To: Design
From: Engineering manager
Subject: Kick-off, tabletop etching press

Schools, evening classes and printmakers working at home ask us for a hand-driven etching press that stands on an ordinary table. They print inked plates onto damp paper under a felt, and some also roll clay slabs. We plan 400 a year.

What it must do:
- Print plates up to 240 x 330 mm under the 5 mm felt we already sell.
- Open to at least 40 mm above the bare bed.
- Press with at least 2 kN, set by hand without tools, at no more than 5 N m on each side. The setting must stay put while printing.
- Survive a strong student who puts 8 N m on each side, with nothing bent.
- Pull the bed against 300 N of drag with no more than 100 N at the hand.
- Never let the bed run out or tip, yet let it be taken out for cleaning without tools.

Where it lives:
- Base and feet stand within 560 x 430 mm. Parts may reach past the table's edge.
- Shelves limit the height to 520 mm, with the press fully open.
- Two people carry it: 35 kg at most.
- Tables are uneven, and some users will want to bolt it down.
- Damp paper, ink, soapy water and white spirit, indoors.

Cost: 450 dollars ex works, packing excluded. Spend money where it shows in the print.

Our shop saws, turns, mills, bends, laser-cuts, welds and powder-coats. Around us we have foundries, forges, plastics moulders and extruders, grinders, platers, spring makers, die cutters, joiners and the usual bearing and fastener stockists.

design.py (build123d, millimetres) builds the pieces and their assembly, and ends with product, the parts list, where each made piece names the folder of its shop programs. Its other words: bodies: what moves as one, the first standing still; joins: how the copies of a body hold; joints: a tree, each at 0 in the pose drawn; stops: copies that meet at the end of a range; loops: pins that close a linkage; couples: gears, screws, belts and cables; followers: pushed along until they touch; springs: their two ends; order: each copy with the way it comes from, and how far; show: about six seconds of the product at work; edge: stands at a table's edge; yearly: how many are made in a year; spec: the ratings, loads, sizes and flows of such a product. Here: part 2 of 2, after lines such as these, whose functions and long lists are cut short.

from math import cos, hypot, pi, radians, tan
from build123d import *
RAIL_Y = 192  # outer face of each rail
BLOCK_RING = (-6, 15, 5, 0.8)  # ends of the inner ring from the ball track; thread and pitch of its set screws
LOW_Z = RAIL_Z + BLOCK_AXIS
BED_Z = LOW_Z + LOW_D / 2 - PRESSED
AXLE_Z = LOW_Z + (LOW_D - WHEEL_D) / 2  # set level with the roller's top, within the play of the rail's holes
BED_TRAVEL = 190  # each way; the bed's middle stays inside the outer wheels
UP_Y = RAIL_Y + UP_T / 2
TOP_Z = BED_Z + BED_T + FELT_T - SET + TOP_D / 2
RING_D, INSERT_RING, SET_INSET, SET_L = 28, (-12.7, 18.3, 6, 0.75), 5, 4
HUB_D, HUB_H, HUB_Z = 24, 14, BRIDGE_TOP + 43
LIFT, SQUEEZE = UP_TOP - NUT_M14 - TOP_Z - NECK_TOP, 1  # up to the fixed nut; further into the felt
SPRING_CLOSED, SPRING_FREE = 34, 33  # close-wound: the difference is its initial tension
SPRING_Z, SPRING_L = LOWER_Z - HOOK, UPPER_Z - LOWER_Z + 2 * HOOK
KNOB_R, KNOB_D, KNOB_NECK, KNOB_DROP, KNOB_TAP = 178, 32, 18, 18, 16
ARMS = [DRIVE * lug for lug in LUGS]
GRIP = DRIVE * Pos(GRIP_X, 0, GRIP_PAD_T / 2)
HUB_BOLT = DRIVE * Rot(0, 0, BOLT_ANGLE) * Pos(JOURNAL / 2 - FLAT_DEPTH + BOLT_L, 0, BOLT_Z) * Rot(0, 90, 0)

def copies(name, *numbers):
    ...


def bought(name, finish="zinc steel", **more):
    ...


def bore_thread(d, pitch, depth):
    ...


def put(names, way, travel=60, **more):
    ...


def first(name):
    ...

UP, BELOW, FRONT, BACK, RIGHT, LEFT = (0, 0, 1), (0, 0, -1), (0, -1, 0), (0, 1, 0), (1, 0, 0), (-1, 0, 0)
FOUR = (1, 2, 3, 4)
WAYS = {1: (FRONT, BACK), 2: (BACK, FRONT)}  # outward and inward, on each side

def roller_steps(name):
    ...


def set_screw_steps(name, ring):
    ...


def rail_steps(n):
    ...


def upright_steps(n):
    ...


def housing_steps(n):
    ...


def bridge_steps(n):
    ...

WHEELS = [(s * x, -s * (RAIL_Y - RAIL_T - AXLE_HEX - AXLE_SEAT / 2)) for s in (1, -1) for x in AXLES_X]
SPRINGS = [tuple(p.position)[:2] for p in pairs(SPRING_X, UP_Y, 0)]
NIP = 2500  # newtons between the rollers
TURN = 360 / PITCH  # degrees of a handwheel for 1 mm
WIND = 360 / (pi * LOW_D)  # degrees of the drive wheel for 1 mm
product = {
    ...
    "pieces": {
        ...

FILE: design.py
        "Knob": bought("ball knob 32 mm, M10 insert", "black plastic", material="bakelite", threads=bore_thread(10, 1.5, KNOB_TAP)),
    },

    "bodies": {
        "frame": ["Base side-1"],
        "drive": ["Lower shaft-1", "Lower shell-1", "Drive wheel-1", "Hub bolt-1", "Grip spindle-1", *copies("Lower disc", 1, 2),
                  *copies("Pillow block ring", 1, 2), *copies("Lower set screw", *FOUR), *copies("Arm", 1, 2, 3),
                  *copies("Arm nut", *range(1, 7)), *copies("Knob", 1, 2, 3)],
        "grip": ["Grip-1"],
        "bed": ["Bed-1", "Felt-1", *copies("Bed stop", 1, 2), *copies("Stop screw", *FOUR)],
        **{f"take-up {n}": [f"Housing-{n}", f"Insert outer ring-{n}", f"Insert seal-{n}"] for n in (1, 2)},
        "top roller": ["Top shaft-1", "Top shell-1", *copies("Top disc", 1, 2), *copies("Insert inner ring", 1, 2), *copies("Top set screw", *FOUR)],
        **{f"screw {n}": [f"{p}-{n}" for p in ("Pressure screw", "Foot nut", "Hub nut", "Handwheel", "Hub set screw", "Hub cap nut")] for n in (1, 2)},
        **{f"anchor {n}": [f"Lower anchor-{n}"] for n in FOUR},
        **{f"wheel {n}": [f"Support wheel-{n}"] for n in range(1, 9)},
    },
    "joins": [
        # MIG welds; the two fixed nuts of a bridge are held in pitch on a threaded mandrel. The beads are not drawn
        *[[f"Base side-{a}", f"Base end-{b}", "weld"] for a in (1, 2) for b in (1, 2)],
        *[[f"{part}-{k}", f"{on}-{(k + 1) // 2}", "weld"] for k in FOUR
          for part, on in (("Base weld nut", "Base end"), ("Stop lug", "Rail"), ("Bed guide", "Rail"),
                           ("Guide rod", "Upright"), ("Bridge stud", "Upright"), ("Fixed nut", "Bridge"))],
        *[[f"{name} disc-{n}", f"{name} {part}-1", "weld"] for name in ("Top", "Lower") for n in (1, 2) for part in ("shell", "shaft")],
        # Thread lock
        *[[f"Foot nut-{n}", f"Pressure screw-{n}", "glue"] for n in (1, 2)],
        ["Felt-1", "Bed-1", "rests"],
    ],
    "joints": [
        # The drive is stopped by the bed; forced further, the lower roller slips
        {"name": "drive", "type": "hinge", "on": "frame", "moves": "drive", "at": [0, 0, LOW_Z], "axis": [0, 1, 0], "range": [-BED_TRAVEL * WIND, BED_TRAVEL * WIND]},
        {"name": "grip", "type": "hinge", "on": "drive", "moves": "grip", "at": list(GRIP.position), "axis": [0, 1, 0]},
        {"name": "bed", "type": "slide", "on": "frame", "moves": "bed", "at": [0, 0, BED_Z], "axis": [1, 0, 0], "range": [-BED_TRAVEL, BED_TRAVEL]},
        *[{"name": f"lift {n}", "type": "slide", "on": "frame", "moves": f"take-up {n}", "at": [0, y, TOP_Z], "axis": [0, 0, 1], "range": [-SQUEEZE, LIFT]}
          for n, y in ((1, -UP_Y), (2, UP_Y))],
        # A lower anchor rises with its housing until its spring has closed
        *[{"name": f"anchor {n}", "type": "slide", "on": "frame", "moves": f"anchor {n}", "at": [x, y, TOP_Z], "axis": [0, 0, 1],
           "range": [-SQUEEZE, SPRING_L - SPRING_CLOSED]} for n, (x, y) in enumerate(SPRINGS, 1)],
        {"name": "top roller", "type": "hinge", "on": "take-up 1", "moves": "top roller", "at": [0, -UP_Y, TOP_Z], "axis": [0, 1, 0]},
        *[{"name": f"handwheel {n}", "type": "hinge", "on": f"take-up {n}", "moves": f"screw {n}", "at": [0, WAYS[n][0][1] * UP_Y, HUB_Z], "axis": [0, 0, 1],
           "range": [-SQUEEZE * TURN, LIFT * TURN]} for n in (1, 2)],
        *[{"name": f"wheel {n}", "type": "hinge", "on": "frame", "moves": f"wheel {n}", "at": [x, y, AXLE_Z], "axis": [0, 1, 0]} for n, (x, y) in enumerate(WHEELS, 1)],
    ],
    # The lower stop is the squeezed felt; without the felt the roller goes on down to the bed
    "stops": [{"joint": "lift 1", "at": LIFT, "between": ["Housing-1", "Fixed nut-2"]}, {"joint": "lift 1", "at": -SQUEEZE, "between": ["Top shell-1", "Felt-1"]},
              {"joint": "bed", "at": -BED_TRAVEL, "between": ["Bed stop-1", "Stop lug-1"]}, {"joint": "bed", "at": BED_TRAVEL, "between": ["Bed stop-1", "Stop lug-2"]}],
    # The two screws are set one by one, and the spherical seats let the roller tilt; here they move together
    "loops": [{"between": ["top roller", "take-up 2"], "at": [0, UP_Y, TOP_Z], "axis": [0, 1, 0]}],
    # The screws press the bed on the lower roller; on the wheels it lies by its weight
    "couples": [
        {"follows": "bed", "drive": "drive", "friction": True, "between": ["Bed-1", "Lower shell-1"]},
        {"follows": "top roller", "drive": "bed", "friction": True, "between": ["Top shell-1", "Felt-1"]},
        *[{"follows": f"wheel {n}", "drive": "bed", "friction": True, "between": [f"Support wheel-{n}", "Bed-1"]} for n in range(1, 9)],
        *[{"follows": "lift 1", "drive": "handwheel 1", "ratio": 1 / TURN, "between": [nut, "Pressure screw-1"]} for nut in copies("Fixed nut", 1, 2)],
        *[{"follows": "handwheel 2", "drive": "lift 2", "ratio": TURN, "between": ["Pressure screw-2", nut]} for nut in copies("Fixed nut", 3, 4)],
    ],
    "followers": [{"joint": f"anchor {n}", "between": [f"Lower anchor-{n}", f"Housing-{(n + 1) // 2}"], "toward": 1} for n in FOUR],
    "springs": [{"copy": f"Spring-{n}", "from": [f"anchor {n}", [x, y, SPRING_Z]], "to": ["frame", [x, y, SPRING_Z + SPRING_L]]} for n, (x, y) in enumerate(SPRINGS, 1)],
    "order": [
        first("Base side-1"), put("Base end-1", RIGHT), put("Base end-2", LEFT), put("Base side-2", BACK),
        put(copies("Base weld nut", *FOUR), BELOW),
        *[step for n in FOUR for step in ({"group": f"foot {n}", "steps": [first(f"Foot-{n}"), put(f"Lock nut-{n}", UP)]}, put(f"@foot {n}", BELOW))],
        {"group": "lower roller", "steps": [*roller_steps("Lower"), *[put([f"Pillow block-{n}", f"Pillow block ring-{n}"], WAYS[n][0], 120) for n in (1, 2)],
                                            *set_screw_steps("Lower set screw", BLOCK_RING)]},
        put("@lower roller", UP, 100), *rail_steps(1), *rail_steps(2),
        put(copies("Block screw", *FOUR), BELOW, 75), put(copies("Block washer", *FOUR), UP, 100), put(copies("Block nut", *FOUR), UP, 100),
        put(copies("Rail washer", *range(1, 9)), BELOW, 75), put(copies("Rail screw", *range(1, 9)), BELOW, 75),
        *[{"put": copies("Rail nut", *range(4 * n - 3, 4 * n + 1)), "path": [Vector(UP) * 16, Vector(WAYS[n][1]) * 70, Vector(UP) * 80]} for n in (1, 2)],
        *upright_steps(1), put(copies("Tie bar", 1, 2), BACK), *upright_steps(2),
        *[put(copies(name, 11 + 2 * n, 12 + 2 * n), WAYS[n][0]) for n in (1, 2) for name in ("Washer", "Cap nut")],
        {"group": "bed", "steps": [first("Bed-1"), put(copies("Bed stop", 1, 2), BELOW), put(copies("Stop screw", *FOUR), UP)]},
        put("@bed", UP, 150), put(copies("Bed keeper", *FOUR), UP), put(copies("Keeper screw", *range(1, 9)), UP), put("Felt-1", UP, 150),
        housing_steps(1), housing_steps(2),
        {"group": "top roller", "steps": [*roller_steps("Top"), put("@take-up 1", FRONT), put("@take-up 2", BACK), *set_screw_steps("Top set screw", INSERT_RING)]},
        put("@top roller", UP, 200), *bridge_steps(1), *bridge_steps(2), put(copies("Bridge nut", *FOUR), UP, 20),
        put(copies("Upper anchor", *FOUR), BELOW, 20), put(copies("Anchor nut", *FOUR), UP, 15),
        put(copies("Spring", 1, 2), FRONT), put(copies("Spring", 3, 4), BACK),
        {"group": "star wheel", "steps": [first("Drive wheel-1"), put(["Grip spindle-1", "Grip-1"], BACK), *[
            put(name, Plane(p).z_dir, 120) for n, p in enumerate(ARMS, 1) for name in (f"Arm-{n}", f"Arm nut-{n}", f"Arm nut-{n + 3}", f"Knob-{n}")]]},
        put("@star wheel", BACK), put("Hub bolt-1", Plane(HUB_BOLT).z_dir, 20),
    ],
    "show": [
        {"move": {"handwheel 1": 1080}, "seconds": 1}, {"move": {"handwheel 1": -SQUEEZE * TURN}, "seconds": 1},
        {"move": {"drive": BED_TRAVEL * WIND}, "seconds": 1.2}, {"move": {"drive": -BED_TRAVEL * WIND}, "seconds": 2.2}, {"move": {"drive": 0}, "seconds": 1.2},
    ],
    "edge": [0, 1, RAIL_Y + 10],  # the star wheel's arms hang past the table's edge
    "spec": {
        "grams": 31200,
        "loads": [{"on": "Top shell-1", "newtons": NIP, "way": list(UP)}, {"on": "Lower shell-1", "newtons": NIP, "way": list(BELOW)},
                  {"joint": "handwheel 1", "newton_metres": 4}, {"joint": "drive", "newton_metres": 18}],
        "work": [{"drive": "handwheel 1", "by": "hand", "out": "lift 1", "travel": LIFT + SQUEEZE, "newtons": NIP / 2},
                 {"drive": "drive", "by": "arm", "out": "bed", "travel": 2 * BED_TRAVEL, "newtons": 300}],
    },
}
